**Hand-over after the visit to the trailer builder**

They need a hand-cranked winch for the front post of small boat trailers. One owner, often alone and bare-handed, hauls the boat up the rollers on a wet ramp. Yearly volume is 60,000.

**Pull and reach**
- 4 kN with the line nearly all out, at no more than 120 N on the crank handle anywhere in the turn, before friction.
- With the line fully wound in, the same hand force should still pull 1.5 kN.
- The hook must travel 3.5 m. They would like 6 m of line.
- It pulls along the ground only and never lifts. The owner stays at the crank while letting the boat back.

**Use**
- The load must hold whenever the hand leaves the crank. Some owners wind the line on the other way round, so it must be able to hold in either sense of rotation.
- The line must also pull out freely by hand.
- Changing between these settings, unloaded, should take one thumb and no more than 20 N.
- The line's end goes on a bow eye of 12 mm round bar, 40 mm inside, and must not drop off when the line is slack.
- Expect about 1,000 hauls in salt water, sand, rain and sun.

**Fit**
- The post has a flat plate 145 mm long and 95 mm wide, drilled for three M10 or 3/8 inch bolts: one at the front on the centre line, and two 97 mm behind it, each 12.5 mm off the centre line.
- Without the crank, nothing may stand more than 140 mm above the plate.
- Overall width, handle included: 280 mm at most.
- On the crank side, a circle of 450 mm diameter is free for the crank to sweep.
- Mass with line: 3 kg at most.

Processes and suppliers are open.

The designer's answer:

**What the pull asks of the hand**

I size the load path for 4.45 kN (450 kg), a tenth above the brief. Three turns of line must always stay on the drum. At a friction of 0.15 they cut the pull on its anchor by e^(0.15 × 18.8), about 17 times, to some 260 N.

Cranked directly, a drum with a mean line radius of 18 mm and a 200 mm crank would need 4450 × 18 / 200 = 400 N. One gear stage of about 4:1 is enough at that mean radius. A worm would hold the load by itself, but it wastes much of the hand's work in friction. A second spur stage would make every haul slower.

**Webbing or wire rope**

A 5 mm wire rope would store more length. Its broken strands cut bare hands, though, and it rusts in salt water. I choose 50 mm polyester webbing, 1 mm thick, which breaks at 10 kN, or 2.2 times the sizing load.

Webbing winds on itself, so the radius grows with every turn. Tightly wound, 4.6 m makes 25 turns and reaches a radius of about 51 mm, inside flanges of 52.5 mm. Six metres would need about 30 turns and some 56 mm. The flanges cannot grow that far, because the sleeve on the drive shaft runs 55 mm from the drum's axis.

**Anchoring the strap beside the hub**

The hub turns on a fixed sleeve, so no bolt or slot may cross its bore. The strap's sewn loop therefore goes round a 9.5 mm tube beside the hub, held by an M6 bolt through both flanges. The loop lies on the hub, which backs the tube against the wraps.

The price is a drum that is not round. The strap's centre line runs at 18 mm on average with three turns on, but at 26.5 mm over the tube. The drum's peak torque is 4450 × 0.0265 = 118 N m.

**Gears and drum**

The pinion has 10 teeth and the drum gear 41, at module 2.5 and 63 mm centres. The ratio is 4.1. The peak tooth force is 118 / 0.0507 = 2.3 kN.

- **Pinion:** 16MnCr5, case-hardened, on a 12 mm hexagon. Cut in one piece with the shaft, it would need bar of 31 mm turned down to 12 and 14 mm.
- **Drum gear:** a C45 ring, 6.35 mm thick, riveted to a separate flange. If the gear were itself the flange, the last turns of strap would rub on open tooth gaps.
- **Flanges:** the gear flange is 2.66 mm S355 and the plain one 1.9 mm DC01. They stand 51.2 mm apart, which leaves the strap 1.2 mm.
- **Hub:** S355 tube, reaching to 0.25 mm from each wall, so that it bears on its sleeve close to both.

**One frame for all the axes**

Two flat side plates would need feet, and the shaft's bearings would line up only as well as the assembly. One drawn tray of 3 mm S355 gives floor, walls and low end lips together. It is 129 mm long and 84 mm wide. The walls slope up to 86 mm at the rear, which leaves 6 mm of sheet above the axle hole. From 83 mm they would leave only about 3 mm. Both bearing seats are reamed from one side.

A housing welded to the crank-side wall lengthens the seat of the near bush. The far bush has a flange and alone locates the shaft endwise.

The two rear bolts lie between the drum's flanges, where a short socket reaches under the hub once the strap is run out. A level pull leaves the frame about 56 mm above the plate. It loads those two bolts with 4450 × 56 / 106 = 2.4 kN between them, as the floor's flat part ends 106 mm in front of them.

The strap passes under a spacer tube between the front corners, which turns it by up to 29 degrees at the sizing load. The tube then carries 2 × 4450 × sin 14.4° = 2.2 kN. Spread over the strap's width, that bends it to about 155 MPa. While the pawl holds the load, it adds 118 / (4.1 × 0.0124) = 2.3 kN at the tube's 10 mm neck, and the two together bend the neck to about 270 MPa. The tube is 42CrMo4, which yields at some 900 MPa when quenched and tempered, and so leaves margin for jerks.

**Holding both ways, and letting go**

A friction brake would add mass for a lifting duty that the brief excludes. A separate ratchet wheel would add a toothed piece and width. I let the pawl work on the pinion itself.

The pawl is 6.35 mm case-hardened 16MnCr5 with two teeth, one for each sense of rotation, and a thumb lever that reaches 74 mm from the pivot. It rocks on the neck of the spacer tube. A spring-loaded latch plate, swinging on the near bush, presses a lug on the pawl's cam. Either flank of the cam seats a tooth. A notch between them keeps both teeth clear, and then the strap pulls out.

**Crank and hook**

The crank arm is flat S355 on two flats of a 42CrMo4 shaft, with a pressed DC01 seat behind it. It sweeps 219 mm, inside the free 225 mm. The polypropylene grip spins on its own spindle.

The hook is forged 42CrMo4, with a sprung latch that closes on the inside of its tip.

**Making 60,000 a year**

- **Frame, flanges, arm, seat, latch plate and hook latch** are pressed. Bends need inside radii of half the sheet's thickness or more, and holes need sound edges.
- **Gears** are blanked as rings and hobbed in stacks, which asks for a stock module.
- **Pawl** is blanked, and the ends of its teeth are ground.
- **Hub, sleeves and spacers** start as tube, apart from the short spacer, which is blanked.
- **Shaft** is turned and milled.
- **Bush housing and grip spindle** are cold-headed.
- **Hook** is drop-forged, with 7 degrees of draft on its body.
- **Grip** is moulded on a core that widens outward.
- **Steel pieces** are zinc plated, except the stainless springs.

Bushes, bolts, locknuts, rivets, the retaining ring and the sewn strap are bought.

**Order of assembly**

1. Weld the housing to the frame, ream, plate, print the warning on the crank-side wall, and press in the bushes.
2. Fit latch plate, spacers and pawl. Their bolt draws the walls to their final width. Then hook in the pawl spring.
3. Hold pinion and sleeve between the walls, pass the shaft through and fit its ring. Grease teeth, cam and pivots.
4. Weld the flanges to the hub, ream and plate, then rivet on the gear. Rivet latch and spring to the hook, which is then sewn into the strap. Fit the strap's inner loop with its tube and bolt.
5. Slide the greased axle sleeve into the hub, lower the drum into mesh and fit the axle bolt.
6. Pass the hook under the spacer tube, fit the crank and wind on the strap.

**Check against the brief**

- **Pull of 4 kN:** the load path is sized for 4.45 kN; to be tested.
- **Hand force of 120 N:** missed. It averages 4000 × 18 / (4.1 × 200) = 88 N but peaks at 129 N over the strap tube. A longer crank alone would need 215 mm and leave the free circle. The drum gear must therefore have 49 teeth, for 4000 × 26.5 / (4.9 × 200) = 108 N, though that slows every haul by a fifth, raises the drum's top by 10 mm and makes the frame about 12 mm longer, as shaft and pawl move forward. The new places of shaft, pawl, latch plate and hook, and the strap's way past them, have to be worked out.
- **Full drum, 1.5 kN:** met before friction. 120 × 4.1 × 200 / 50.5 = 1.95 kN at the worst place.
- **Hook travel of 3.5 m:** met, 4.15 m with three turns left on.
- **6 m of line:** missed, 4.6 m. The larger gear moves the shaft's sleeve out to 65 mm, so the flanges must grow to hold the 56 mm that 6 m needs.
- **Holding either way:** the pawl blocks both senses, with an estimated 4 mm of engagement; to be tested under load. Wound on the other way, the strap can rub on the drive shaft's sleeve; also to be tested. With the lever in the middle nothing holds, so the hand must then stay on the crank. If it slips, the boat runs off and the crank can strike the owner. The frame's crank-side wall therefore carries a printed warning, 45 mm by 40 mm, behind the bush housing: "Lever in the middle: nothing holds. Hold the crank while the boat pulls. A spinning crank can strike you." The brief has the owner stay at the crank while letting the boat back, so no brake is fitted for that.
- **Free pull-out:** to be tested, as the crank spins with the drum and the pull must lift its weight once a turn. The 200 mm crank takes a tenth more pull than one of 182 mm would, and with the larger gear it will take about a third more, as 4.9 × 200 / (4.1 × 182) = 1.31.
- **Thumb force of 20 N:** estimated at 6 N greased and 27 × 46 / 74 = 17 N dry; to be tested. A lever of 46 mm would need 27 N dry, and so miss once the grease is lost. The 74 mm lever passes 4.8 mm beside the strap and, when down, ends 38 mm short of the tip of the wound-in hook. Its room under a raked bow is to be tested on a trailer.
- **Bow eye:** met. The throat is about 21 mm with the latch open, for a 12 mm bar.
- **Mounting:** met, with 10.5 mm holes on the given pattern. The longer frame, about 141 mm, stays on the 145 mm plate only if the front hole is 28 to 31 mm from the plate's front edge; the builder must give that distance. Two slots beside the front hole suit other plates. In the crank-side slot the bolt must stand at the inner end, to clear the pawl spring.
- **Height:** met, 128 mm as modelled, at the raised lever, and about 135 mm with the 49-tooth gear.
- **Width:** met, 252.5 mm from grip end to axle bolt.
- **Crank sweep:** met, 438 mm diameter.
- **Mass:** 2.6 kg as modelled. By their added volume, the larger gear and the longer frame bring about 0.23 kg, and the flanges and strap for 6 m another 0.13 kg. That all but uses up the 3 kg, so the finished winch must be weighed.
- **1,000 hauls in salt and sand:** to be tested, above all the open gears and the strap's wear on the spacer tube.

The model below still lacks the 49-tooth gear, the longer frame for it and the larger flanges. Only the flanges may wait until after its release, and only if the builder will start with 4.6 m of line; he has still to be asked.

design.py (build123d, millimetres) builds the pieces and their assembly, and ends with product, the parts list, where each made piece names the folder of its shop programs. Its other words: bodies: what moves as one, the first standing still; joins: how the copies of a body hold; joints: a tree, each at 0 in the pose drawn; after: joints that move first; holds_by: the pair that keeps a setting, or hand, or load; stops: copies that meet at the end of a range; couples: gears, screws, belts and cables; followers: pushed along until they touch; springs: their two ends; order: each copy with the way it comes from, and how far; show: about six seconds of the product at work; stands: false if it is held, hung or bolted down; mounted: what a wall, door or bench holds; set: formed after fitting; slings: cloth or cord fast to two bodies; in_place: wound, tied or threaded where it sits; carries: the load of its use; yearly: how many are made in a year; spec: the ratings, loads, sizes and flows of such a product. Part 1 of 2:

FILE: design.py
"""Hand winch for a boat trailer: 450 kg pull, 4.1:1 spur gear, reversible ratchet, 50 mm strap."""
from math import acos, atan2, cos, degrees, hypot, pi, radians, sin, tan

from build123d import *


def polar(radius, angle, centre=(0, 0)):
    return centre[0] + radius * cos(radians(angle)), centre[1] + radius * sin(radians(angle))


# Frame. Places on the walls are (x, z); outlines are (x, y, corner radius).
SHEET, BEND_R = 3.04, 3
WIDTH, WALL_L, LIP_OUT, LIP_H = 84, 116, 6.5, 8.5
OUTSIDE = WIDTH / 2
INSIDE = OUTSIDE - SHEET
WALL_TOP = [(WALL_L, 70.5, 9), (0, 88, 10)]  # leaves 6 mm of sheet above the axle hole
MOUNT_D, MOUNT_X, SLOT_Y, SLOT_RUN = 10.5, 107, 24, 7  # for M10 or 3/8 inch trailer bolts
REAR_X, REAR_Y = 10, 12.5  # between the drum's flanges, where a socket reaches with the strap run out
MOUNT_HOLES = [(MOUNT_X, 0), (REAR_X, REAR_Y), (REAR_X, -REAR_Y)]
MOUNT_SLOTS = [((MOUNT_X, way * (SLOT_Y - SLOT_RUN / 2)), (MOUNT_X, way * (SLOT_Y + SLOT_RUN / 2))) for way in (1, -1)]
AXLE, AXLE_HOLE = (19, 73), 12.2
CENTRES, MESH_ANGLE = 63, -35
SHAFT = polar(CENTRES, MESH_ANGLE, AXLE)
PAWL_CENTRES, PAWL_ANGLE = 45, 34.5
PIVOT, PIVOT_HOLE = polar(PAWL_CENTRES, PAWL_ANGLE, SHAFT), 6.2
ANCHOR, ANCHOR_D = (112, 5.2), 3.2

# Gears
MODULE, PRESSURE_ANGLE, GEAR_T, GEAR_Y = 2.5, 25, 6.35, -36  # y: their faces on the crank side
GEAR_TEETH, GEAR_TIP, GEAR_SHIFT, BACKLASH, GEAR_BORE = 41, 52.2, -0.55, 0.3, 58
PINION_TEETH, PINION_TIP, PINION_SHIFT = 10, 15.4, 0.25
PINION_PHASE, GEAR_PHASE = 28.5, 4.2  # from the crank to a tooth, and from a rivet to a tooth: they mesh as drawn
RATIO = GEAR_TEETH / PINION_TEETH

# Drum
DRUM_ANGLE = 58
FLANGE_T, FLANGE_D, DISH_D, DISH_H, DISH_SLOPE, DISH_R = 2.66, 105, 50, 1.8, 30, 4
RIM_FROM, RIM_H = 45.2, 1.5  # the rim steps back from the teeth, clear of the pinion
PLAIN_T, PLAIN_Y = 1.9, 26  # as large as the gear flange, so that it guides the last turns
HUB_D, HUB_END_D, HUB_BORE, HUB_HOLE, HUB_GAP = 22.225, 19, 16.1, 19.2, 0.25  # 7/8 inch tube, with a shoulder for each flange
SLEEVE_D, SLEEVE_WALL = 15.875, 1.8  # 5/8 inch tube, on the axle bolt and on the shaft
RIVETS, RIVET_R, RIVET_HOLE, RIVET_HEAD, RIVET_HEAD_H = 4, 38.5, 6.7, 9.5, 1.5  # 1/4 inch rivets, which swell to fill their holes
STRAP_BOLT_R, STRAP_BOLT_ANGLE, STRAP_HOLE = 16.9, -43, 6.4
STRAP_TUBE_D, STRAP_TUBE_WALL, STRAP_TUBE_PLAY = 9.525, 1.6, 0.3  # in the strap's inner loop, which lies on the hub, so that the wraps can't bend the bolt
RIVET_PLACES = [polar(RIVET_R, 360 * k / RIVETS) for k in range(RIVETS)]
STRAP_BOLT = polar(STRAP_BOLT_R, STRAP_BOLT_ANGLE)
FLANGE_Y = GEAR_Y + GEAR_T
DRUM_ROOM = PLAIN_Y - FLANGE_Y - DISH_H - FLANGE_T
HUB_L, HUB_FAR_END = 2 * (INSIDE - HUB_GAP), INSIDE - HUB_GAP - PLAIN_Y

# Drive shaft and bearings
HOUSING_D, HOUSING_H, HOUSING_ROUND = 28, 4.5, 3
SPIGOT_D, SPIGOT_L, SPIGOT_HOLE = 24, 2.5, 24.2
BUSH_BORE, BUSH_D, BUSH_L, BUSH_TIGHT = 14, 20, 10, 0.04  # ISO 2795, s7 in reamed H7 seats; flush with the housing, and standing out inside as the latch plate's pivot
FAR_BORE, FAR_D, FAR_L, FAR_FLANGE_D, FAR_FLANGE_T = 12, 18, 8, 24, 3
JOURNAL_D, SHAFT_D, FAR_END_Y = BUSH_BORE - 0.1, FAR_BORE - 0.1, 49.5
PINION_HEX, PINION_SOCKET, CRANK_FLATS, SHAFT_CHAMFER, LEAD_IN = 12, 12.15, 9, 1, 0.6
CRANK_THREAD, CRANK_PITCH, RELIEF_D, RELIEF_L = 12, 1.75, 9.6, 2.7
CLIP_GROOVE, CLIP_T, GROOVE_W = 10, 1.2, 1.25  # DIN 6799 size 10
END_PLAY = 0.25  # either side of the far bush, which alone locates the shaft; the near bush stands 0.5 off the pinion
CLIP_Y = INSIDE - FAR_FLANGE_T + FAR_L + END_PLAY
SHAFT_SLEEVE_L = INSIDE - FAR_FLANGE_T - END_PLAY - FLANGE_Y

# Crank
CRANK_R, CRANK_ANGLE = 200, 132
SEAT_Y, SEAT_T, SEAT_L, SEAT_W, SEAT_H, SEAT_R, SEAT_LEAN = -59.3, 1.9, 31, 31.3, 7.1, 0.95, 8  # the lips lean in toward the arm's edges, and let it drop between them
ARM_T, ARM_W, ARM_TIP_W, ARM_HEEL, ARM_NOSE, ARM_CORNER = 4.76, 25, 21, 19, 19, 9
ARM_BEND_AT, ARM_BEND, ARM_BEND_R, ARM_OFFSET = 27, 36, 9, 19
ARM_Y = SEAT_Y - SEAT_T
NUT_Y = ARM_Y - ARM_T
THREAD_FROM, THREAD_TO = -NUT_Y - 0.3, -NUT_Y + 14.5  # the full journal runs through seat and arm
GRIP_L, GRIP_D, GRIP_END_D, GRIP_GROOVES, GRIP_GAP = 109, 19, 25, 3, 0.5
GRIP_BORE, GRIP_MOUTH, GRIP_RECESS, RIB_T, RIB_BORE = 11.3, 17, 9, 2.5, 13  # inside
SPINDLE_D, COLLAR_D, COLLAR_L, HEAD_D, HEAD_H, SLOT_W, SLOT_DEEP = 11, 12.6, 5, 16, 5, 2, 2.5
SPINDLE_L = GRIP_L - GRIP_RECESS + 2 * GRIP_GAP
STUD_D, STUD_L, STUD_BLANK, STUD_NECK, M8_HOLE = 8, 15.5, 7.2, 2, 8.2

# Ratchet
SPACER_D, SPACER_WALL, NECK_D, SHORT_D, SHORT_BORE, SHORT_L = 12.7, 3.2, 10, 13, 6.4, 2.66
PAWL_T, PAWL_PLAY, PAWL_THROW = 6.35, 0.15, 24.3  # lever up: holds against winding in; middle: free; down: holds the load
PAWL_Y, NECK_L = -INSIDE + SHORT_L + PAWL_PLAY, PAWL_T + 2 * PAWL_PLAY
PAWL_TOOTH = [(-18, 4, 8), (-21.8, 15.2, 12), (-30.7, 21, 1.5), (-26, 25.6, 2)]  # the pinion bears on the middle of the flat end
UPPER_TOOTH = [*PAWL_TOOTH[:2], (-29.6, 20.3, 1.5), (-25.1, 24.7, 2)]  # shorter than the lower one, as it swings past the drum gear
PAWL_LEVER = [(-0.5, -23, 8), (28.9, -4.7, 8), (73.5, -2.5, 5.5), (74, 9, 5.5), (26.7, 9.6, 10), (19.6, 11.5, 3)]
PAWL_CAM = [(12, 54, 1.7), (17.2, 77.5, 16), (21.2, 98, 1.3), (19.5, 105.5, 1.7), (21.4, 113.5, 1.3), (17.6, 123.5, 12), (14.2, 139.5, 1.7)]  # radius, angle, corner
PLATE_T, PLATE_D, PLATE_BEND_R, PLATE_DROP, PLATE_LIFT = 1.9, 27, 1, 1.5, 6  # it swings so many degrees about the near bush
PLATE_Y = -INSIDE + (SHORT_L + PLATE_T) / 2
RING_D, RING_PLAY, RING_GAP, LINK_W = 29, 0.3, 96, 14  # the ring is open toward the drum gear
WINDOW_W, WINDOW_RUN, WINDOW_DOWN = 14, 5, 1.8  # round the short spacer
LUG_X, LUG_Y, LUG_H, LUG_L, LUG_EDGE, HORN_W = 39.9, 16.6, 4, 7, 0.45, 4  # it rides on the pawl's cam
TAIL_ANGLE, TAIL_W, TAIL_L, TAB_L, TAB_BAR, TAB_SLOT = -26, 7, 41.5, 4, 2.8, 2
SPRING_D, SPRING_WIRE, SPRING_COILS, SPRING_PITCH, SPRING_LEG, SPRING_TAIL = 8, 0.9, 6, 1.4, 7.2, 5.5  # 6.4 N with a tooth seated, 17 N over the cam's crests
SPRING_R = (SPRING_D - SPRING_WIRE) / 2
SPRING_L = 2 * SPRING_R + (SPRING_COILS + 0.4) * SPRING_PITCH  # from the top of its hook to its leg

# Hook, about the middle of its eye
HOOK_AT, HOOK_TILT, HOOK_T, HOOK_DRAFT, HOOK_EDGE = (129.5, 10, 15), 6.9, 9, 7, 2
EYE_D, EYE_BORE, EYE_T = 29, 17.5, 7
HOOK_OUTLINE = [(9.2, 8, 3), (18, 4, 6), (46, 24.5, 36), (77, 21.5, 28), (92, 2, 21), (83, -20, 24), (68, -25.5, 26), (55, -25.5, 15),
                (47, -30, 2.9), (43.8, -24.7, 2.9), (58, -15.5, 40), (72.5, -8, 10), (69, 7, 14), (54, 13.5, 14), (29, -4.5, 10), (9.2, -5.5, 3)]
LATCH_PIN, BOSS_D, BOSS_T, PIN_D, PIN_HOLE, PIN_HEAD, PIN_HEAD_H = (19.5, -9.8), 9.6, 3, 5, 5.2, 9, 1.5
LATCH_T, LATCH_W, LATCH_L, LATCH_EAR, LATCH_BACK, LATCH_TIP, LATCH_R = 0.91, 14, 34.5, 5.5, 6.6, 3, 0.6
LATCH_ANGLE, LATCH_OPEN, LATCH_WEB_FROM = -3.3, 46, 6
COIL_WIRE, COIL_R, COIL_PITCH, COIL_WRAP, COIL_FROM = 0.9, 4, 0.95, 1240, 2.1  # one coil each side of the boss
LEG_L, LEG_ANGLE, KNEE_R = 12, -9.7, 2

# Strap: 4.6 m (15 ft) of 50 mm webbing
STRAP_W, STRAP_T, STRAP_COIL, STRAP_LEAVES, STRAP_RUN = 50, 1, 50.3, 34, 59
STRAP_TURNS, STRAP_PITCH = 21, 1.12  # it lies slack; wound tight at this pitch it makes 25 turns and reaches R51 over the strap tube, inside both flanges
FOLD_W, FOLD_ANGLE, STITCH_W, STITCH_L, STITCH_FROM = 44, 70, 35, 40, 24
STRAP_OUTER = STRAP_COIL + 2 * STRAP_T
STRAP_LOOP = [(104, 3, 43, 46, 2), (114, 7, 35, 40, 3), (123, 10.5, 25.5, 28, 4.5), (124.5, 10, 16, 12.5, 5), (118.5, 10, 10.8, 13, 3.5),
              (112, 9.5, 15, 18, 3.5), (105, 6.5, 27, 31, 3), (99, 2.5, 41, 43, 2)]  # x, y, z, width, thickness

UP = (Align.CENTER, Align.CENTER, Align.MIN)


def rounded(corners):
    """A face whose corners each have their own radius."""
    with BuildSketch() as sketch:
        Polygon(*[c[:2] for c in corners], align=None)
        for x, y, radius in corners:
            if radius:
                fillet(sketch.vertices().sort_by_distance((x, y, 0))[0], radius)
    return sketch.face()


def double_d(diameter, flats):
    with BuildSketch() as sketch:
        Circle(diameter / 2)
        Rectangle(2 * diameter, flats, mode=Mode.INTERSECT)
    return sketch.face()


def spur(teeth, tip, shift, backlash=0):
    """Involute gear outline, with a tooth on +x."""
    base, root = MODULE * teeth / 2 * cos(radians(PRESSURE_ANGLE)), MODULE * (teeth / 2 + shift - 1.25)
    involute = lambda angle: tan(angle) - angle
    at_base = (pi / 2 + 2 * shift * tan(radians(PRESSURE_ANGLE)) - backlash / MODULE) / teeth + involute(radians(PRESSURE_ANGLE))
    half = lambda r: degrees(at_base - involute(acos(min(base / r, 1))))
    pitch, foot, edges = 360 / teeth, root + 0.4 * MODULE, []
    for k in range(teeth):
        flank = lambda side, turn=k * pitch: [polar(r, turn + side * half(r)) for r in (foot, (foot + tip) / 2, tip)]
        rising, falling = flank(-1), flank(1)
        edges += [Edge.make_three_point_arc(*rising), Edge.make_line(rising[2], falling[2]), Edge.make_three_point_arc(*falling),
                  Edge.make_three_point_arc(falling[0], polar(root, (k + 0.5) * pitch), flank(-1, (k + 1) * pitch)[0])]
    return Face(Wire(edges))


def tube(diameter, wall, length):
    with BuildPart() as part:
        Cylinder(diameter / 2, length, align=UP)
        Hole(diameter / 2 - wall)
    return part.part


def turned(corners):
    """A solid of revolution about z from (radius, z, corner radius)."""
    with BuildPart() as part:
        with BuildSketch(Plane.XZ):
            add(rounded(corners))
        revolve(axis=Axis.Z)
    return part.part


def channel(width, height, thickness, radius, lean=0):
    """Section of a channel that stands on y = 0, open upward; its sides may lean in."""
    tip = polar(height, 90 + lean, (width / 2, 0))
    side = [(width / 2, 0, radius + thickness), (*tip, 0), (*polar(thickness, 180 + lean, tip), 0), (width / 2 - thickness * tan(radians(45 + lean / 2)), thickness, radius)]
    return rounded(side + [(-x, y, r) for x, y, r in side[::-1]])


def tray(inset, height=100):
    """The drawn shape of the frame: its outside, or its inside at an inset of one sheet."""
    with BuildPart() as part:
        with Locations((WALL_L / 2, 0, inset)):
            Box(WALL_L + 2 * (LIP_OUT - inset), WIDTH - 2 * inset, height, align=UP)
        fillet(part.edges() - part.edges().group_by(Axis.Z)[-1], BEND_R + SHEET - inset)
    return part.part


WALL_HOLES = [(AXLE, AXLE_HOLE, AXLE_HOLE), (PIVOT, PIVOT_HOLE, PIVOT_HOLE), (SHAFT, SPIGOT_HOLE, FAR_D), (ANCHOR, ANCHOR_D, 0)]  # place, near, far


def make_frame():
    with BuildPart() as frame:
        add(tray(0))
        add(tray(SHEET), mode=Mode.SUBTRACT)
        with BuildSketch(Plane.XZ):
            ends = (-2 * LIP_OUT, WALL_L + 2 * LIP_OUT)
            add(rounded([(ends[0], -1, 0), (ends[1], -1, 0), (ends[1], LIP_H, 0), (WALL_L, LIP_H, 2), *WALL_TOP, (0, LIP_H, 2), (ends[0], LIP_H, 0)]))
        extrude(amount=WIDTH, both=True, mode=Mode.INTERSECT)
        for side, way in ((0, 1), (1, -1)):
            with BuildSketch(Plane.XZ):
                for place, *sizes in WALL_HOLES:
                    if sizes[side]:
                        with Locations(place):
                            Circle(sizes[side] / 2)
            extrude(amount=way * WIDTH, mode=Mode.SUBTRACT)
        with BuildSketch():
            with Locations(MOUNT_HOLES):
                Circle(MOUNT_D / 2)
            for start, end in MOUNT_SLOTS:
                SlotCenterPoint((Vector(start) + Vector(end)) / 2, end, MOUNT_D)
        extrude(amount=SHEET, mode=Mode.SUBTRACT)
    return frame.part


def make_bush_housing():
    bore, spigot = BUSH_D / 2, SPIGOT_D / 2
    return turned([(bore, -SPIGOT_L, 0), (spigot, -SPIGOT_L, 0.3), (spigot, 0, 0), (HOUSING_D / 2, 0, 0), (HOUSING_D / 2, HOUSING_H, HOUSING_ROUND), (bore, HOUSING_H, 0)])


def make_near_bush():
    with BuildPart() as bush:
        Cylinder((BUSH_D + BUSH_TIGHT) / 2, BUSH_L, align=UP)
        Hole(BUSH_BORE / 2)
        chamfer(bush.edges().filter_by(GeomType.CIRCLE), 0.4)
    return bush.part


def make_far_bush():
    with BuildPart() as bush:
        with Locations((0, 0, FAR_FLANGE_T - FAR_L)):
            Cylinder((FAR_D + BUSH_TIGHT) / 2, FAR_L, align=UP)
        Cylinder(FAR_FLANGE_D / 2, FAR_FLANGE_T, align=UP)
        Hole(FAR_BORE / 2)
    return bush.part


# The shaft's z is the product's -y. Each set of flats: how many, across, from, to.
SHAFT_STEP = -FLANGE_Y
SHAFT_FLATS = [(6, PINION_HEX, SHAFT_STEP, -GEAR_Y), (2, CRANK_FLATS, -SEAT_Y, THREAD_TO)]
SHAFT_GROOVE = -CLIP_Y - (CLIP_T + GROOVE_W) / 2


def make_drive_shaft():
    with BuildPart() as shaft:
        for diameter, start, end in ((SHAFT_D, -FAR_END_Y, SHAFT_STEP), (JOURNAL_D, SHAFT_STEP, THREAD_FROM), (CRANK_THREAD, THREAD_FROM, THREAD_TO)):
            with Locations((0, 0, start)):
                Cylinder(diameter / 2, end - start, align=UP)
        ends = shaft.edges().group_by(Axis.Z)
        chamfer(ends[0] + ends[-1], SHAFT_CHAMFER)
        chamfer(shaft.edges().filter_by(GeomType.CIRCLE).group_by(SortBy.RADIUS)[-1].sort_by(Axis.Z)[0], LEAD_IN)
        for diameter, start, width in ((CLIP_GROOVE, SHAFT_GROOVE, GROOVE_W), (RELIEF_D, THREAD_FROM, RELIEF_L)):
            with Locations((0, 0, start)):
                add(tube(BUSH_BORE, (BUSH_BORE - diameter) / 2, width), mode=Mode.SUBTRACT)
        for count, across, start, end in SHAFT_FLATS:
            with Locations((0, 0, start)), PolarLocations(across / 2 + 2, count, 90):
                Box(4, BUSH_D, end - start, align=UP, mode=Mode.SUBTRACT)
    return shaft.part


def make_shaft_sleeve():
    return tube(SLEEVE_D, SLEEVE_WALL, SHAFT_SLEEVE_L)


def make_pinion():
    with BuildPart() as pinion:
        with BuildSketch():
            add(spur(PINION_TEETH, PINION_TIP, PINION_SHIFT), rotation=PINION_PHASE)
            add(rounded([(*polar(PINION_SOCKET / 2 / cos(pi / 6), 60 * k), 0.5) for k in range(6)]), mode=Mode.SUBTRACT)
        extrude(amount=GEAR_T)
    return pinion.part


def crank_hole():
    return double_d(JOURNAL_D + 0.15, CRANK_FLATS + 0.15)


def make_crank_seat():
    with BuildPart() as seat:
        with BuildSketch(Plane.YZ):
            add(channel(SEAT_W, SEAT_H, SEAT_T, SEAT_R, SEAT_LEAN))
        extrude(amount=SEAT_L / 2, both=True)
        extrude(crank_hole(), amount=SEAT_T, dir=(0, 0, 1), mode=Mode.SUBTRACT)
    return seat.part


ARM_RAMP_END = ARM_BEND_AT + ARM_OFFSET / tan(radians(ARM_BEND))


def arm_outline(stretch=0):
    """Plan of the arm; the flat blank is longer by stretch."""
    taper, nose = ARM_RAMP_END + 8 + stretch, CRANK_R + ARM_NOSE + stretch
    side = [(-ARM_HEEL, ARM_W / 2, ARM_CORNER), (taper, ARM_W / 2, 0), (nose, ARM_TIP_W / 2, ARM_CORNER)]
    return rounded([(x, -y, r) for x, y, r in side] + side[::-1])


def make_crank_arm():
    lean, inner, outer, nose = ARM_T * tan(radians(ARM_BEND / 2)), ARM_BEND_R, ARM_BEND_R + ARM_T, CRANK_R + ARM_NOSE
    with BuildPart() as arm:
        with BuildSketch(Plane.XZ):
            add(rounded([(-ARM_HEEL, 0, 0), (ARM_BEND_AT, 0, outer), (ARM_RAMP_END, ARM_OFFSET, inner), (nose, ARM_OFFSET, 0), (nose, ARM_OFFSET + ARM_T, 0),
                         (ARM_RAMP_END - lean, ARM_OFFSET + ARM_T, outer), (ARM_BEND_AT - lean, ARM_T, inner), (-ARM_HEEL, ARM_T, 0)]))
        extrude(amount=ARM_W, both=True)
        with BuildSketch():
            add(arm_outline())
            add(crank_hole(), mode=Mode.SUBTRACT)
            with Locations((CRANK_R, 0)):
                Circle(M8_HOLE / 2, mode=Mode.SUBTRACT)
        extrude(amount=ARM_OFFSET + ARM_T, mode=Mode.INTERSECT)
    return arm.part


def grip_outside():
    with BuildPart() as grip:
        add(turned([(0, 0, 0), (GRIP_D / 2, 0, 1.5), (GRIP_END_D / 2, GRIP_L, 3), (0, GRIP_L, 0)]))
        for k in range(1, GRIP_GROOVES + 1):
            share = k / (GRIP_GROOVES + 1)
            with Locations((0, 0, share * GRIP_L)):
                Torus((GRIP_D + share * (GRIP_END_D - GRIP_D)) / 2 + 0.5, 1.4, mode=Mode.SUBTRACT)
    return grip.part


def grip_room():
    """The cored room in the grip; the four ribs that it leaves ride on the spindle and seat its head."""
    with BuildPart() as room:
        for z, bore, core, rib in ((0, GRIP_BORE, GRIP_BORE + 1.5, RIB_T + 2), (GRIP_L - GRIP_RECESS, RIB_BORE, GRIP_MOUTH - 0.7, RIB_T)):
            with BuildSketch(Plane.XY.offset(z)) as section:
                Circle(core / 2)
                for angle in (0, 90):
                    Rectangle(GRIP_END_D, rib, rotation=angle, mode=Mode.SUBTRACT)
                Circle(bore / 2)
                fillet(section.vertices().sort_by_distance((0, 0, 0))[:8], 0.5)
        loft(ruled=True)
        with Locations((0, 0, GRIP_L - GRIP_RECESS)):
            Cone(GRIP_MOUTH / 2 - 0.2, GRIP_MOUTH / 2, GRIP_RECESS, align=UP)
    return room.part


def make_grip():
    with BuildPart() as grip:
        add(grip_outside())
        add(grip_room(), mode=Mode.SUBTRACT)
    return grip.part

def spindle_profile(stud):
    """Half section of the spindle with a stud of that diameter."""
    neck, collar = STUD_BLANK / 2, SPINDLE_L - COLLAR_L
    tip = [(stud / 2 - 0.7, -STUD_L, 0), (stud / 2, 0.7 - STUD_L, 0), (stud / 2, -STUD_NECK, 0)] + [(neck, -STUD_NECK, 0)] * (stud > STUD_BLANK)
    return [(0, -STUD_L, 0), *tip, (neck, 0, 0.3), (SPINDLE_D / 2, 0, 0.2), (SPINDLE_D / 2, collar - 2, 0), (COLLAR_D / 2, collar, 0),
            (COLLAR_D / 2, SPINDLE_L, 0.3), (HEAD_D / 2, SPINDLE_L, 0.4), (HEAD_D / 2, SPINDLE_L + HEAD_H, 3), (0, SPINDLE_L + HEAD_H, 0)]


def make_grip_spindle():
    with BuildPart() as spindle:
        add(turned(spindle_profile(STUD_D)))
        with Locations((0, 0, SPINDLE_L + HEAD_H - SLOT_DEEP)):
            Box(2 * HEAD_D, SLOT_W, HEAD_H, align=UP, mode=Mode.SUBTRACT)
    return spindle.part

def make_drum_gear():
    with BuildPart() as gear:
        with BuildSketch():
            add(spur(GEAR_TEETH, GEAR_TIP, GEAR_SHIFT, BACKLASH), rotation=GEAR_PHASE)
            Circle(GEAR_BORE / 2, mode=Mode.SUBTRACT)
            with Locations(RIVET_PLACES):
                Circle(RIVET_HOLE / 2, mode=Mode.SUBTRACT)
        extrude(amount=GEAR_T)
    return gear.part


def dish(rim, below=0):
    """Half section of the gear flange's face toward the gear, or of the face that lies so far below it."""
    slope, lean = tan(radians(DISH_SLOPE)), below * tan(radians(DISH_SLOPE / 2))
    foot, edge, hollow, crown = DISH_D / 2 + lean, RIM_FROM - lean, DISH_R + below, DISH_R + FLANGE_T - below
    return [(0, -DISH_H - below, 0), (foot, -DISH_H - below, hollow), (foot + DISH_H / slope, -below, crown),
            (edge, -below, crown), (edge + RIM_H / slope, -RIM_H - below, hollow), (rim, -RIM_H - below, 0)]


def make_gear_flange():
    with BuildPart() as flange:
        add(turned(dish(FLANGE_D / 2) + dish(FLANGE_D / 2, FLANGE_T)[::-1]))
        Hole(HUB_HOLE / 2)
        with Locations(STRAP_BOLT):
            Hole(STRAP_HOLE / 2)
        with Locations(RIVET_PLACES):
            Hole(RIVET_HOLE / 2)
    return flange.part


def make_plain_flange():
    with BuildPart() as flange:
        Cylinder(FLANGE_D / 2, PLAIN_T, align=UP)
        Hole(HUB_HOLE / 2)
        with Locations(STRAP_BOLT):
            Hole(STRAP_HOLE / 2)
    return flange.part


def make_hub():
    with BuildPart() as hub:
        Cylinder(HUB_END_D / 2, HUB_L, align=UP)
        with Locations((0, 0, HUB_FAR_END)):
            Cylinder(HUB_D / 2, DRUM_ROOM, align=UP)
        Hole(HUB_BORE / 2)
    return hub.part


def make_strap_tube():
    return tube(STRAP_TUBE_D, STRAP_TUBE_WALL, DRUM_ROOM - STRAP_TUBE_PLAY)


def make_axle_sleeve():
    return tube(SLEEVE_D, SLEEVE_WALL, 2 * INSIDE)


def make_gear_rivet():
    shank, head, grip = RIVET_HOLE / 2, RIVET_HEAD / 2, GEAR_T + FLANGE_T
    return turned([(0, RIVET_HEAD_H, 0), (head, RIVET_HEAD_H, 0.6), (head, 0, 0), (shank, 0, 0),
                   (shank, -grip, 0), (head, -grip, 0), (head, -grip - RIVET_HEAD_H, 0.6), (0, -grip - RIVET_HEAD_H, 0)])


SPACER_L = 2 * INSIDE - SHORT_L  # the walls spring open from the die, and the pivot bolt draws them onto the spacers


def make_long_spacer():
    with BuildPart() as spacer:
        Cylinder(SPACER_D / 2, SPACER_L - NECK_L, align=UP)
        Cylinder(NECK_D / 2, SPACER_L, align=UP)
        Hole(SPACER_D / 2 - SPACER_WALL)
    return spacer.part


def make_short_spacer():
    return tube(SHORT_D, (SHORT_D - SHORT_BORE) / 2, SHORT_L)


def make_pawl():
    """The lever lies along +x. The latch plate's lug rests in the cam's notch in neutral, and on a flank to either side."""
    cam = [(*polar(r, angle), corner) for r, angle, corner in PAWL_CAM]
    with BuildPart() as pawl:
        with BuildSketch():
            add(rounded([*UPPER_TOOTH[::-1], *[(x, -y, r) for x, y, r in PAWL_TOOTH], *PAWL_LEVER, *cam]))
            Circle(NECK_D / 2 + PAWL_PLAY, mode=Mode.SUBTRACT)
        extrude(amount=PAWL_T)
    return pawl.part


# The latch plate's origin is on the drive shaft, and its x points to the pawl's pivot.
TAIL = Pos(PAWL_CENTRES, 0) * Rot(0, 0, TAIL_ANGLE)


def latch_plate_face():
    """The part of the latch plate that stays flat: ring, link, head, the horn that carries the lug, and the tail."""
    root, gap, heel = LUG_X - PLATE_BEND_R, 180 + MESH_ANGLE - PAWL_ANGLE, PLATE_BEND_R - TAIL_L
    tail = [(0.4 * PLATE_D, 0), (TAIL_W / 2, 8 - TAIL_L), (TAIL_W / 2, heel)]
    with BuildSketch() as face:
        Circle(RING_D / 2)
        Rectangle(PAWL_CENTRES, LINK_W, align=(Align.MIN, Align.CENTER))
        with Locations((PAWL_CENTRES, -1)):
            Circle(PLATE_D / 2)
        add(rounded([(root - 3 * HORN_W, 0, 0), (root, 0, 0), (root, LUG_Y + LUG_H, 0), (root - HORN_W, LUG_Y + LUG_H, 2)]))
        with Locations(TAIL):
            Polygon(*[(-x, y) for x, y in tail], *tail[::-1], align=None)
        Circle((BUSH_D + RING_PLAY) / 2, mode=Mode.SUBTRACT)
        Polygon((0, 0), polar(RING_D, gap - RING_GAP / 2), polar(RING_D, gap + RING_GAP / 2), align=None, mode=Mode.SUBTRACT)
        with Locations((PAWL_CENTRES, -WINDOW_DOWN)):
            SlotCenterToCenter(WINDOW_RUN, WINDOW_W, rotation=90, mode=Mode.SUBTRACT)
    return face.face()


def make_latch_plate():
    t, r = PLATE_T, PLATE_BEND_R
    with BuildPart() as plate:
        extrude(latch_plate_face(), amount=t, dir=(0, 0, 1))
        with BuildSketch(Plane.XY.offset(-r)) as lug:  # its edges are the blank's roll-over, tumbled smooth
            with Locations((LUG_X + t / 2, LUG_Y + LUG_H / 2)):
                RectangleRounded(t, LUG_H, LUG_EDGE)
        extrude(amount=r - LUG_L)
        revolve(lug.sketch, Axis((LUG_X - r, 0, -r), (0, -1, 0)), 90)
        with BuildSketch(Plane(TAIL * Plane.YZ.location)):
            add(rounded([(r + 0.5 - TAIL_L, t, 0), (-TAIL_L - t, t, r + t), (-TAIL_L - t, -TAB_L, 0), (-TAIL_L, -TAB_L, 0), (-TAIL_L, 0, r), (r + 0.5 - TAIL_L, 0, 0)]))
        extrude(amount=TAIL_W / 2, both=True)
        with Locations(TAIL * Pos(0, -TAIL_L, TAB_BAR - TAB_L)):  # the spring hooks through this slot
            Box(TAB_SLOT, 8, 2 * TAB_L, align=UP, mode=Mode.SUBTRACT)
    return plate.part


def bent_wire(path, diameter):
    with BuildPart() as wire:
        with BuildSketch(Plane(origin=path @ 0, z_dir=path % 0)):
            Circle(diameter / 2)
        sweep(path=path, is_frenet=True)
    return wire.part


def make_pawl_spring():
    """It hangs by its hook on the latch plate's tab; its leg goes out through the wall, and is turned down there."""
    r = SPRING_R
    with BuildLine() as wire:
        hook = ThreePointArc((r, 0, r), (0, 0, 0), (0, 0, 2 * r))
        coil = Pos(0, 0, 2 * r + SPRING_PITCH / 4) * Rot(0, 0, 90) * Helix(SPRING_PITCH, (SPRING_COILS - 0.5) * SPRING_PITCH, r, mode=Mode.PRIVATE)
        leg = FilletPolyline((0, 0, SPRING_L), (-SPRING_LEG, 0, SPRING_L), (-SPRING_LEG, 0, SPRING_L + SPRING_TAIL), radius=2 * SPRING_WIRE)
        TangentArc(hook @ 1, coil @ 0, tangent=hook % 1)
        add(coil)
        TangentArc(coil @ 1, leg @ 0, tangent=coil % 1)
    return bent_wire(wire.wire(), SPRING_WIRE)


def hook_forging():
    slope = EYE_T / 2 * tan(radians(HOOK_DRAFT))
    bore, rim = EYE_BORE / 2, EYE_D / 2
    with BuildPart() as half:
        extrude(rounded(HOOK_OUTLINE), amount=HOOK_T / 2, dir=(0, 0, 1))
        draft(half.faces() - half.faces().filter_by(Plane.XY), Plane.XY, HOOK_DRAFT)
        fillet(half.edges().group_by(Axis.Z)[-1], HOOK_EDGE)
        with BuildSketch(), Locations((LATCH_PIN[0], LATCH_PIN[1] + BOSS_D / 4)):
            SlotCenterToCenter(BOSS_D / 2, BOSS_D, rotation=90)
        extrude(amount=BOSS_T / 2, taper=HOOK_DRAFT)
    with BuildPart() as hook:
        add(half.part)
        mirror(about=Plane.XY)
        add(turned([(bore, 0, 0), (bore + slope, -EYE_T / 2, 2.4), (rim - slope, -EYE_T / 2, 2.4), (rim, 0, 0), (rim - slope, EYE_T / 2, 2.4), (bore + slope, EYE_T / 2, 2.4)]))
    return hook.part


def make_hook():
    with BuildPart() as hook:
        add(hook_forging())
        with Locations(LATCH_PIN):
            Hole(PIN_HOLE / 2)
    return hook.part


def latch_side():
    """Side view of the latch about its pin; the web lies along y = -LATCH_BACK."""
    bend = LATCH_R + LATCH_T - LATCH_BACK
    with BuildSketch() as side:
        add(rounded([(LATCH_WEB_FROM, -LATCH_BACK, 0), (LATCH_L, -LATCH_BACK, 0), (LATCH_L, LATCH_TIP - LATCH_BACK, 0.5), (8, 0.5, 8), (2, LATCH_EAR, 5),
                     (-LATCH_EAR, LATCH_EAR, 5), (-LATCH_EAR, bend + 0.3, 5), (LATCH_WEB_FROM, bend + 0.3, 0)]))
        Circle(PIN_HOLE / 2, mode=Mode.SUBTRACT)
    return side.face()


def make_hook_latch():
    with BuildPart() as latch:
        with BuildSketch(Plane(origin=(0, -LATCH_BACK, 0), x_dir=(0, 0, -1), z_dir=(1, 0, 0))):
            add(channel(LATCH_W, 3 * LATCH_BACK, LATCH_T, LATCH_R))
        extrude(amount=LATCH_L, both=True)
        extrude(latch_side(), amount=LATCH_W, both=True, mode=Mode.INTERSECT)
    return latch.part


def make_latch_rivet():
    shank, grip = PIN_D / 2, LATCH_W / 2 + 0.1  # rolled to a stop, so that the latch stays free
    return turned([(0, grip + PIN_HEAD_H, 0), (2, grip + PIN_HEAD_H, 6), (PIN_HEAD / 2, grip + 0.5, 0), (PIN_HEAD / 2, grip, 0), (shank, grip, 0), (shank, -grip, 0),
                   (3.75, -grip, 0), (3.75, -grip - 1, 0.7), (1.75, -grip - 1, 0.7), (1.75, 2 - grip, 0), (0, 2 - grip, 0)])


def latch_wire():
    """Half of the double torsion spring: a leg that presses inside the latch's web, a coil, and the bridge that lies across the hook's shank."""
    with BuildLine() as wire:
        coil = Helix(COIL_PITCH, COIL_PITCH * COIL_WRAP / 360, COIL_R, center=(0, 0, COIL_FROM), lefthand=True, mode=Mode.PRIVATE).edge()
        knee = coil @ 1 + Vector(polar(LEG_L, -90 - COIL_WRAP))
        Line((COIL_R, LEG_L, COIL_FROM), coil @ 0)
        add(coil)
        FilletPolyline(coil @ 1, knee, (knee.X, knee.Y, 0), radius=KNEE_R)
    return wire.wire()


def make_latch_spring():
    with BuildPart() as spring:
        add(bent_wire(latch_wire(), COIL_WIRE))
        mirror(about=Plane.XY)
    return spring.part


def on_strap(radius, run=0):
    """A place on the strap that leaves the coil at that radius."""
    return polar(run, STRAP_LEAVES - 90, polar(radius, STRAP_LEAVES, AXLE))


def strap_layer(inner, outer, width):
    with BuildPart() as layer:
        with BuildSketch(Plane.XZ):
            with BuildLine():
                top, bottom = [CenterArc(AXLE, r, FOLD_ANGLE, STRAP_LEAVES - FOLD_ANGLE) for r in (outer, inner)]
                Polyline(top @ 1, on_strap(outer, STRAP_RUN), on_strap(inner, STRAP_RUN), bottom @ 1)
                Line(top @ 0, bottom @ 0)
            make_face()
        extrude(amount=width / 2, both=True)
    return layer.part


def strap_loop():
    (x0, z0), (x1, z1) = on_strap(STRAP_OUTER - STRAP_T / 2, STRAP_RUN - 1), on_strap(STRAP_COIL + STRAP_T / 2, STRAP_RUN - 1)
    rows = [(x0, 0, z0, FOLD_W - 0.4, 0.7), *STRAP_LOOP, (x1, 0, z1, STRAP_W - 0.4, 0.7)]
    path, down = [Vector(x, 0, z) for x, _, z, *_ in rows], Vector(sin(radians(STRAP_LEAVES)), 0, -cos(radians(STRAP_LEAVES)))
    ways = [down, *[(b - p).normalized() + (p - a).normalized() for a, p, b in zip(path, path[1:], path[2:])], -down]
    with BuildPart() as loop:
        for first in (0, 3, 6):
            for way, row in list(zip(ways, rows))[first:first + 4]:
                with BuildSketch(Plane(origin=row[:3], x_dir=(0, 1, 0), z_dir=way)):
                    SlotOverall(*row[3:])
            loft()
    return loop.part


def stitching():
    x, z = on_strap(STRAP_COIL, STITCH_FROM)
    with BuildPart() as seams:
        with BuildSketch(Plane(origin=(x, 0, z), x_dir=(0, -1, 0), z_dir=(cos(radians(STRAP_LEAVES)), 0, sin(radians(STRAP_LEAVES))))):
            with GridLocations(0, STITCH_L, 1, 2):
                Rectangle(STITCH_W, STITCH_L + 1)
                Rectangle(STITCH_W - 1.4, STITCH_L - 2, mode=Mode.SUBTRACT)
                for lean in (1, -1):
                    Rectangle(hypot(STITCH_W, STITCH_L) - 2, 0.8, rotation=lean * degrees(atan2(STITCH_L, STITCH_W)))
        extrude(amount=10, both=True)
        add(strap_layer(STRAP_OUTER - 0.3, STRAP_OUTER + 1, FOLD_W), mode=Mode.INTERSECT)
    return seams.part


def make_strap_coil():
    """The slack turns, as half circles that step in from the outer turn until they lie on the hub and end in the loop on the strap tube."""
    way, loop = DRUM_ANGLE + STRAP_BOLT_ANGLE, STRAP_BOLT_R + (STRAP_TUBE_D + STRAP_T) / 2
    ahead = [STRAP_COIL + (loop - STRAP_COIL) * k / STRAP_TURNS for k in range(STRAP_TURNS + 1)]
    behind = [STRAP_COIL + (HUB_D / 2 - STRAP_COIL) * k / (STRAP_TURNS - 1) for k in range(STRAP_TURNS)]
    halves = [(ahead[(k + 1) // 2], behind[k // 2], way + 180 * k if k else STRAP_LEAVES, way + 180 * (k + 1)) for k in range(2 * STRAP_TURNS)]
    with BuildPart() as coil:
        with BuildSketch(Plane.XZ):
            with BuildLine():
                sides = [[CenterArc(polar((a - b) / 2, way, AXLE), (a + b) / 2 + out, start, end - start) for a, b, start, end in halves] for out in (STRAP_T, 0)]
                Line(sides[0][0] @ 0, sides[1][0] @ 0)
                Line(sides[0][-1] @ 1, sides[1][-1] @ 1)
            make_face()
            with Locations(polar(STRAP_BOLT_R, way, AXLE)):
                Circle(STRAP_TUBE_D / 2 + STRAP_T)
                Circle(STRAP_TUBE_D / 2, mode=Mode.SUBTRACT)
        extrude(amount=STRAP_W / 2, both=True)
    return coil.part


def make_strap_end():
    """The same webbing where it leaves the coil: folded back through the hook's eye, and sewn with two boxes and crosses."""
    with BuildPart() as strap:
        with BuildSketch(Plane.XZ):
            Polygon(*[on_strap(STRAP_COIL + up, run) for up, run in ((0, 0), (0, STRAP_RUN), (STRAP_T, STRAP_RUN), (STRAP_T, 0))], align=None)
        extrude(amount=STRAP_W / 2, both=True)
        add(strap_layer(STRAP_COIL + STRAP_T, STRAP_OUTER, FOLD_W))
        add(stitching(), mode=Mode.SUBTRACT)
        add(strap_loop())
    return strap.part


def make_bolt(size, length, flats, head):
    with BuildPart() as bolt:
        add(hexagon(flats, head))
        with Locations((0, 0, -length)):
            Cylinder(size / 2, length, align=UP)
        chamfer(bolt.edges().group_by(Axis.Z)[0], 0.6)
    return bolt.part


def make_cap_screw(size, length, head, key):
    with BuildPart() as screw:
        Cylinder(head / 2, size, align=UP)
        with Locations((0, 0, -length)):
            Cylinder(size / 2, length, align=UP)
        with BuildSketch(Plane.XY.offset(size)):
            RegularPolygon(key / 2, 6, major_radius=False)
        extrude(amount=-0.55 * size, mode=Mode.SUBTRACT)
    return screw.part


def hexagon(flats, height):
    cut = 0.062 * flats
    with BuildPart() as part:
        with BuildSketch():
            RegularPolygon(flats / 2, 6, major_radius=False)
        extrude(amount=height)
        add(turned([(0, 0, 0), (flats / 2, 0, 0), (0.6 * flats, cut, 0), (0.6 * flats, height - cut, 0), (flats / 2, height, 0), (0, height, 0)]), mode=Mode.INTERSECT)
    return part.part


def make_nut(size, flats, height, crown):
    with BuildPart() as nut:
        add(hexagon(flats, height))
        add(turned([(0, height, 0), (0.47 * flats, height, 0), (0.47 * flats, height + crown, crown / 3), (0, height + crown, 0)]))
        with Locations((0, 0, height + crown)):  # the nylon ring lies sunk in the crown
            CounterSinkHole(size / 2, 0.6 * size, counter_sink_angle=110)
    return nut.part


def make_e_clip():
    with BuildPart() as clip:
        with BuildSketch():
            Circle(CLIP_GROOVE)
            Circle(CLIP_GROOVE / 2, mode=Mode.SUBTRACT)
            Polygon((0, -4.2), (4, -4.2), (11, -7), (11, 7), (4, 4.2), (0, 4.2), align=None, mode=Mode.SUBTRACT)
        extrude(amount=CLIP_T)
    return clip.part


def near(place, y, angle=0):
    """On an axis across the frame, with the piece's z toward the crank side."""
    return Pos(place[0], y, place[1]) * Rot(90, 0, 0) * Rot(0, 0, angle)


def far(place, y):
    return Pos(place[0], y, place[1]) * Rot(-90, 0, 0)


crank = lambda y: near(SHAFT, y, CRANK_ANGLE)
drum = lambda y: near(AXLE, y, DRUM_ANGLE)
GRIP_AT = polar(CRANK_R, CRANK_ANGLE, SHAFT)
SPINDLE_Y = NUT_Y - ARM_OFFSET
HOOK_PLACE = Pos(HOOK_AT) * Rot(0, HOOK_TILT, 0)
PIN_PLACE = HOOK_PLACE * Pos(LATCH_PIN)
LATCH_PLACE, COIL_PLACE = PIN_PLACE * Rot(0, 0, LATCH_ANGLE), PIN_PLACE * Rot(0, 0, LEG_ANGLE - 90)
PLATE_PLACE = near(SHAFT, PLATE_Y, PAWL_ANGLE)
SPRING_TOP = (PLATE_PLACE * TAIL * Pos(0, 0.8 - TAIL_L, TAB_BAR / 2 - TAB_L)).position  # its hook lies on the tab's bar
SPRING_FOOT = Vector(ANCHOR[0], 0.2 + SPRING_D / 2 - INSIDE, ANCHOR[1] + 1)
SPRING_WAY = (SPRING_FOOT - SPRING_TOP).normalized()
SPRING_PLACE = Plane(origin=SPRING_TOP, x_dir=SPRING_WAY.cross(Vector(-1, 0, 0)), z_dir=SPRING_WAY).location

if __name__ == "__main__":
    rivet, m6_nut, m12_nut = make_gear_rivet(), make_nut(6, 10, 5.2, 1.8), make_nut(12, 18, 10.8, 3.6)
    assembly = Compound(children=[
        Location() * make_frame(),  # Frame-1
        near(SHAFT, -OUTSIDE) * make_bush_housing(),  # Bush housing-1
        near(SHAFT, BUSH_L - OUTSIDE - HOUSING_H) * make_near_bush(),  # Near bush-1
        near(SHAFT, INSIDE) * make_far_bush(),  # Far bush-1
        crank(0) * make_drive_shaft(),  # Drive shaft-1
        crank(FLANGE_Y) * make_pinion(),  # Pinion-1
        crank(FLANGE_Y + SHAFT_SLEEVE_L) * make_shaft_sleeve(),  # Shaft sleeve-1
        near(SHAFT, CLIP_Y + CLIP_T, 180) * make_e_clip(),  # E-clip-1
        crank(SEAT_Y) * make_crank_seat(),  # Crank seat-1
        crank(ARM_Y) * make_crank_arm(),  # Crank arm-1
        near(SHAFT, NUT_Y, 20) * m12_nut,  # Crank nut-1
        near(GRIP_AT, SPINDLE_Y - GRIP_GAP) * make_grip(),  # Grip-1
        near(GRIP_AT, SPINDLE_Y, -10) * make_grip_spindle(),  # Grip spindle-1
        far(GRIP_AT, SPINDLE_Y + ARM_T) * make_nut(8, 13, 6.8, 2.4),  # Grip nut-1
        drum(INSIDE - HUB_GAP) * make_hub(),  # Hub-1
        drum(FLANGE_Y) * make_gear_flange(),  # Gear flange-1
        drum(PLAIN_Y + PLAIN_T) * make_plain_flange(),  # Plain flange-1
        drum(FLANGE_Y) * make_drum_gear(),  # Drum gear-1
        *[drum(GEAR_Y) * Pos(place) * rivet for place in RIVET_PLACES],  # Gear rivet
        drum(PLAIN_Y + PLAIN_T) * Pos(STRAP_BOLT) * Rot(180, 0, 0) * make_cap_screw(6, 65, 10, 5),  # Strap bolt-1
        drum(PLAIN_Y) * Pos(STRAP_BOLT) * make_strap_tube(),  # Strap tube-1
        drum(FLANGE_Y + DISH_H) * Pos(STRAP_BOLT) * Rot(0, 0, STRAP_BOLT_ANGLE + 30) * m6_nut,  # Strap nut-1
        near(AXLE, INSIDE) * make_axle_sleeve(),  # Axle sleeve-1
        near(AXLE, -OUTSIDE, 3) * make_bolt(12, 100, 18, 7.5),  # Axle bolt-1
        far(AXLE, OUTSIDE) * m12_nut,  # Axle nut-1
        near(PIVOT, INSIDE) * make_long_spacer(),  # Long spacer-1
        near(PIVOT, SHORT_L - INSIDE) * make_short_spacer(),  # Short spacer-1
        near(PIVOT, PAWL_Y + PAWL_T, PAWL_ANGLE + PAWL_THROW) * make_pawl(),  # Pawl-1
        PLATE_PLACE * make_latch_plate(),  # Latch plate-1
        SPRING_PLACE * make_pawl_spring(),  # Pawl spring-1
        near(PIVOT, -OUTSIDE, 10) * make_bolt(6, 95, 10, 4),  # Pivot bolt-1
        far(PIVOT, OUTSIDE) * m6_nut,  # Pivot nut-1
        Location() * make_strap_coil(),  # Strap coil-1
        Location() * make_strap_end(),  # Strap end-1
        HOOK_PLACE * make_hook(),  # Hook-1
        LATCH_PLACE * make_hook_latch(),  # Hook latch-1
        PIN_PLACE * make_latch_rivet(),  # Latch rivet-1
        COIL_PLACE * make_latch_spring(),  # Latch spring-1
    ])

ZINC, YELLOW = "zinc steel", "#c2b060 metal"  # zinc, clear or yellow passivated
Y, NEAR, FAR, TOP, FRONT = [0, 1, 0], [0, -1, 0], [0, 1, 0], [0, 0, 1], [1, 0, 0]
WEBBING = {"bought": "polyester webbing strap 50 x 1 mm, 4.6 m, sewn loops, breaks at 10 kN", "material": "fabric", "finish": "#26262c fabric", "flexible": True}
RATED_PULL, DEAD_TURNS = 4450, 3  # newtons, with so many turns on the drum: before friction 97 N on the grip, and 144 N over the strap tube. On the full drum 97 N pulls 1600 N
FIRST_LAYER_R, FIRST_LAYER_PEAK = 14.6, STRAP_BOLT_R + STRAP_TUBE_D / 2 + 1.5 * STRAP_T  # round hub and strap tube: the mean, and over the tube
RATED_R, RATED_PEAK = [r + DEAD_TURNS * STRAP_PITCH for r in (FIRST_LAYER_R, FIRST_LAYER_PEAK)]
PAY_OUT = 4150  # down to the dead turns
CLICK = [(0.58, 7.7, 0.18), (0.98, 7.7, 0.11), (1, 0, 0.02)]  # winding in, the pawl rides up a tooth, over it, and drops: share of a tooth, lift, seconds
RIVET_COPIES = [f"Gear rivet-{k + 1}" for k in range(RIVETS)]
across = lambda place, y=0: [place[0], y, place[1]]
put = lambda copies, way=TOP, travel=10: {"put": [copies] if isinstance(copies, str) else copies, "from": way, "travel": travel}
made = lambda name, material, finish=ZINC, **more: {name: {"folder": name.lower().replace(" ", "_"), "material": material, "finish": finish, **more}}
product = {
    "name": "Hand winch",
    "yearly": 60000,
    "pieces": {
        **made("Frame", "structural steel S355"),  # S355MC, the cold-forming grade; the warning is printed on its crank-side wall
        **made("Bush housing", "cold-heading steel C10C"),
        **made("Drive shaft", "alloy steel 42CrMo4", threads=[{"male": True, "d": CRANK_THREAD, "pitch": CRANK_PITCH, "from": [0, 0, THREAD_FROM + RELIEF_L], "to": [0, 0, THREAD_TO]}]),
        **made("Pinion", "case-hardening steel 16MnCr5"),
        **made("Shaft sleeve", "structural steel S355"),
        **made("Crank seat", "steel DC01"),
        **made("Crank arm", "structural steel S355"),
        **made("Grip", "PP", "black plastic"),
        **made("Grip spindle", "bolt steel 23MnB4", threads=[{"male": True, "d": STUD_D, "pitch": 1.25, "from": [0, 0, -STUD_NECK], "to": [0, 0, -STUD_L]}]),
        **made("Hub", "structural steel S355", YELLOW),
        **made("Gear flange", "structural steel S355", YELLOW),  # S355MC
        **made("Plain flange", "steel DC01", YELLOW),
        **made("Drum gear", "steel C45", YELLOW),
        **made("Strap tube", "structural steel S355"),
        **made("Axle sleeve", "structural steel S355"),
        **made("Long spacer", "alloy steel 42CrMo4"),
        **made("Short spacer", "structural steel S355"),
        **made("Pawl", "case-hardening steel 16MnCr5"),
        **made("Latch plate", "steel DC01"),
        **made("Pawl spring", "stainless steel 304", "stainless steel", set=True),  # spring-hard wire; its tail is bent down once it is through the wall
        **made("Hook", "alloy steel 42CrMo4", YELLOW),
        **made("Hook latch", "steel DC01", YELLOW),
        **made("Latch spring", "stainless spring steel 301", "stainless steel"),
        "Near bush": {"bought": "sintered iron bush 14 x 20 x 10, oil-soaked", "material": "sintered steel", "finish": "blackened steel", "grams": 10},
        "Far bush": {"bought": "flanged sintered bush 12 x 18 x 8, flange 24 x 3", "material": "sintered bronze", "finish": "bronze", "grams": 11},
        "E-clip": {"bought": "DIN6799 10"},
        "Crank nut": {"bought": "ISO7040 M12", "finish": ZINC, "inside": "black plastic"},  # 20 N m
        "Grip nut": {"bought": "ISO7040 M8", "finish": ZINC},  # 8 N m
        "Gear rivet": {"bought": "flat-head solid rivet 1/4 x 1/2 inch, as set", "material": "mild steel", "finish": YELLOW, "grams": 3.6, "set": True},
        "Strap bolt": {"bought": "ISO4762 M6x65", "finish": ZINC},  # 3 N m, against the strap tube
        "Strap nut": {"bought": "ISO7040 M6", "finish": ZINC},
        "Axle bolt": {"bought": "ISO4017 M12x100", "finish": ZINC},
        "Axle nut": {"bought": "ISO7040 M12", "finish": ZINC},  # 30 N m, against the axle sleeve
        "Pivot bolt": {"bought": "hexagon bolt with plain shank DIN 931 M6 x 95, class 10.9, zinc flake", "material": "zinc steel", "finish": ZINC, "grams": 23,
                       "threads": [{"male": True, "d": 6, "pitch": 1, "from": [0, 0, -77], "to": [0, 0, -95]}]},
        "Pivot nut": {"bought": "ISO7040 M6", "finish": ZINC},  # 6 N m, against the spacers
        "Latch rivet": {"bought": "semi-tubular rivet 5 x 17, oval head, steel, as set", "material": "zinc steel", "finish": ZINC, "grams": 2.4, "set": True},
        "Strap coil": {**WEBBING, "grams": 195},
        "Strap end": {**WEBBING, "bought": "hook end of that webbing strap", "grams": 15},
    },
    "bodies": {
        "frame": [],
        "crank": ["Drive shaft-1", "Pinion-1", "Shaft sleeve-1", "E-clip-1", "Crank seat-1", "Crank arm-1", "Crank nut-1", "Grip spindle-1", "Grip nut-1"],  # the sleeve only spaces the pinion, and may lag
        "grip": ["Grip-1"],
        "drum": ["Hub-1", "Gear flange-1", "Plain flange-1", "Drum gear-1", *RIVET_COPIES, "Strap tube-1", "Strap bolt-1", "Strap nut-1", "Strap coil-1"],
        "pawl": ["Pawl-1"],
        "latch plate": ["Latch plate-1"],
        "hook": ["Hook-1", "Latch rivet-1", "Latch spring-1"],
        "latch": ["Hook latch-1"],
    },
    "joins": [["Bush housing-1", "Frame-1", "weld"], ["Gear flange-1", "Hub-1", "weld"], ["Plain flange-1", "Hub-1", "weld"],  # ring projection welds on the shoulders, which leave no bead
              ["Near bush-1", "Bush housing-1", "press"], ["Far bush-1", "Frame-1", "press"],
              ["Latch rivet-1", "Hook-1", "stake"],  # its tail is rolled over outside the latch, and it is only captive in the hook
              ["Strap end-1", "Strap coil-1", "sew"],
              ["Strap coil-1", "Strap tube-1", "tie"], ["Strap end-1", "Hook-1", "tie"]],
    "joints": [
        # The crank turns both ways with the lever in the middle, and also one way, clicking, with it at either end
        {"name": "crank", "type": "hinge", "on": "frame", "moves": "crank", "at": across(SHAFT), "axis": NEAR, "holds_by": ["Pawl-1", "Pinion-1"], "after": {"pawl": PAWL_THROW}},
        {"name": "grip", "type": "hinge", "on": "crank", "moves": "grip", "at": across(GRIP_AT, SPINDLE_Y), "axis": Y},
        {"name": "drum", "type": "hinge", "on": "frame", "moves": "drum", "at": across(AXLE), "axis": Y},
        # Its ends move with the pinion: under load the lower tooth draws in half a degree further, the upper one three
        {"name": "pawl", "type": "hinge", "on": "frame", "moves": "pawl", "at": across(PIVOT, PAWL_Y), "axis": Y, "range": [0, 2 * PAWL_THROW], "holds_by": ["Latch plate-1", "Pawl-1"]},
        {"name": "detent", "type": "hinge", "on": "frame", "moves": "latch plate", "at": across(SHAFT, PLATE_Y), "axis": NEAR, "range": [-PLATE_DROP, PLATE_LIFT]},
        {"name": "pay out", "type": "slide", "on": "frame", "moves": "hook", "at": HOOK_AT, "axis": [1, 0, 0], "range": [0, PAY_OUT]},
        {"name": "latch", "type": "hinge", "on": "hook", "moves": "latch", "at": PIN_PLACE.position, "axis": PIN_PLACE.z_axis.direction, "range": [0, LATCH_OPEN]},
    ],
    "couples": [{"follows": "drum", "drive": "crank", "ratio": 1 / RATIO, "between": ["Drum gear-1", "Pinion-1"]},
                {"follows": "pay out", "drive": "drum", "between": ["Hook-1", "Strap coil-1"], "belt": "Strap end-1"}],
    "followers": [{"joint": "detent", "between": ["Latch plate-1", "Pawl-1"], "toward": -1}],
    "slings": [["Strap end-1", "drum", "hook"]],
    "springs": [{"copy": "Pawl spring-1", "from": ["latch plate", SPRING_TOP], "to": ["frame", SPRING_FOOT]},
                {"copy": "Latch spring-1", "from": ["hook", (COIL_PLACE * latch_wire()) @ 1], "to": ["latch", (COIL_PLACE * latch_wire()) @ 0]}],
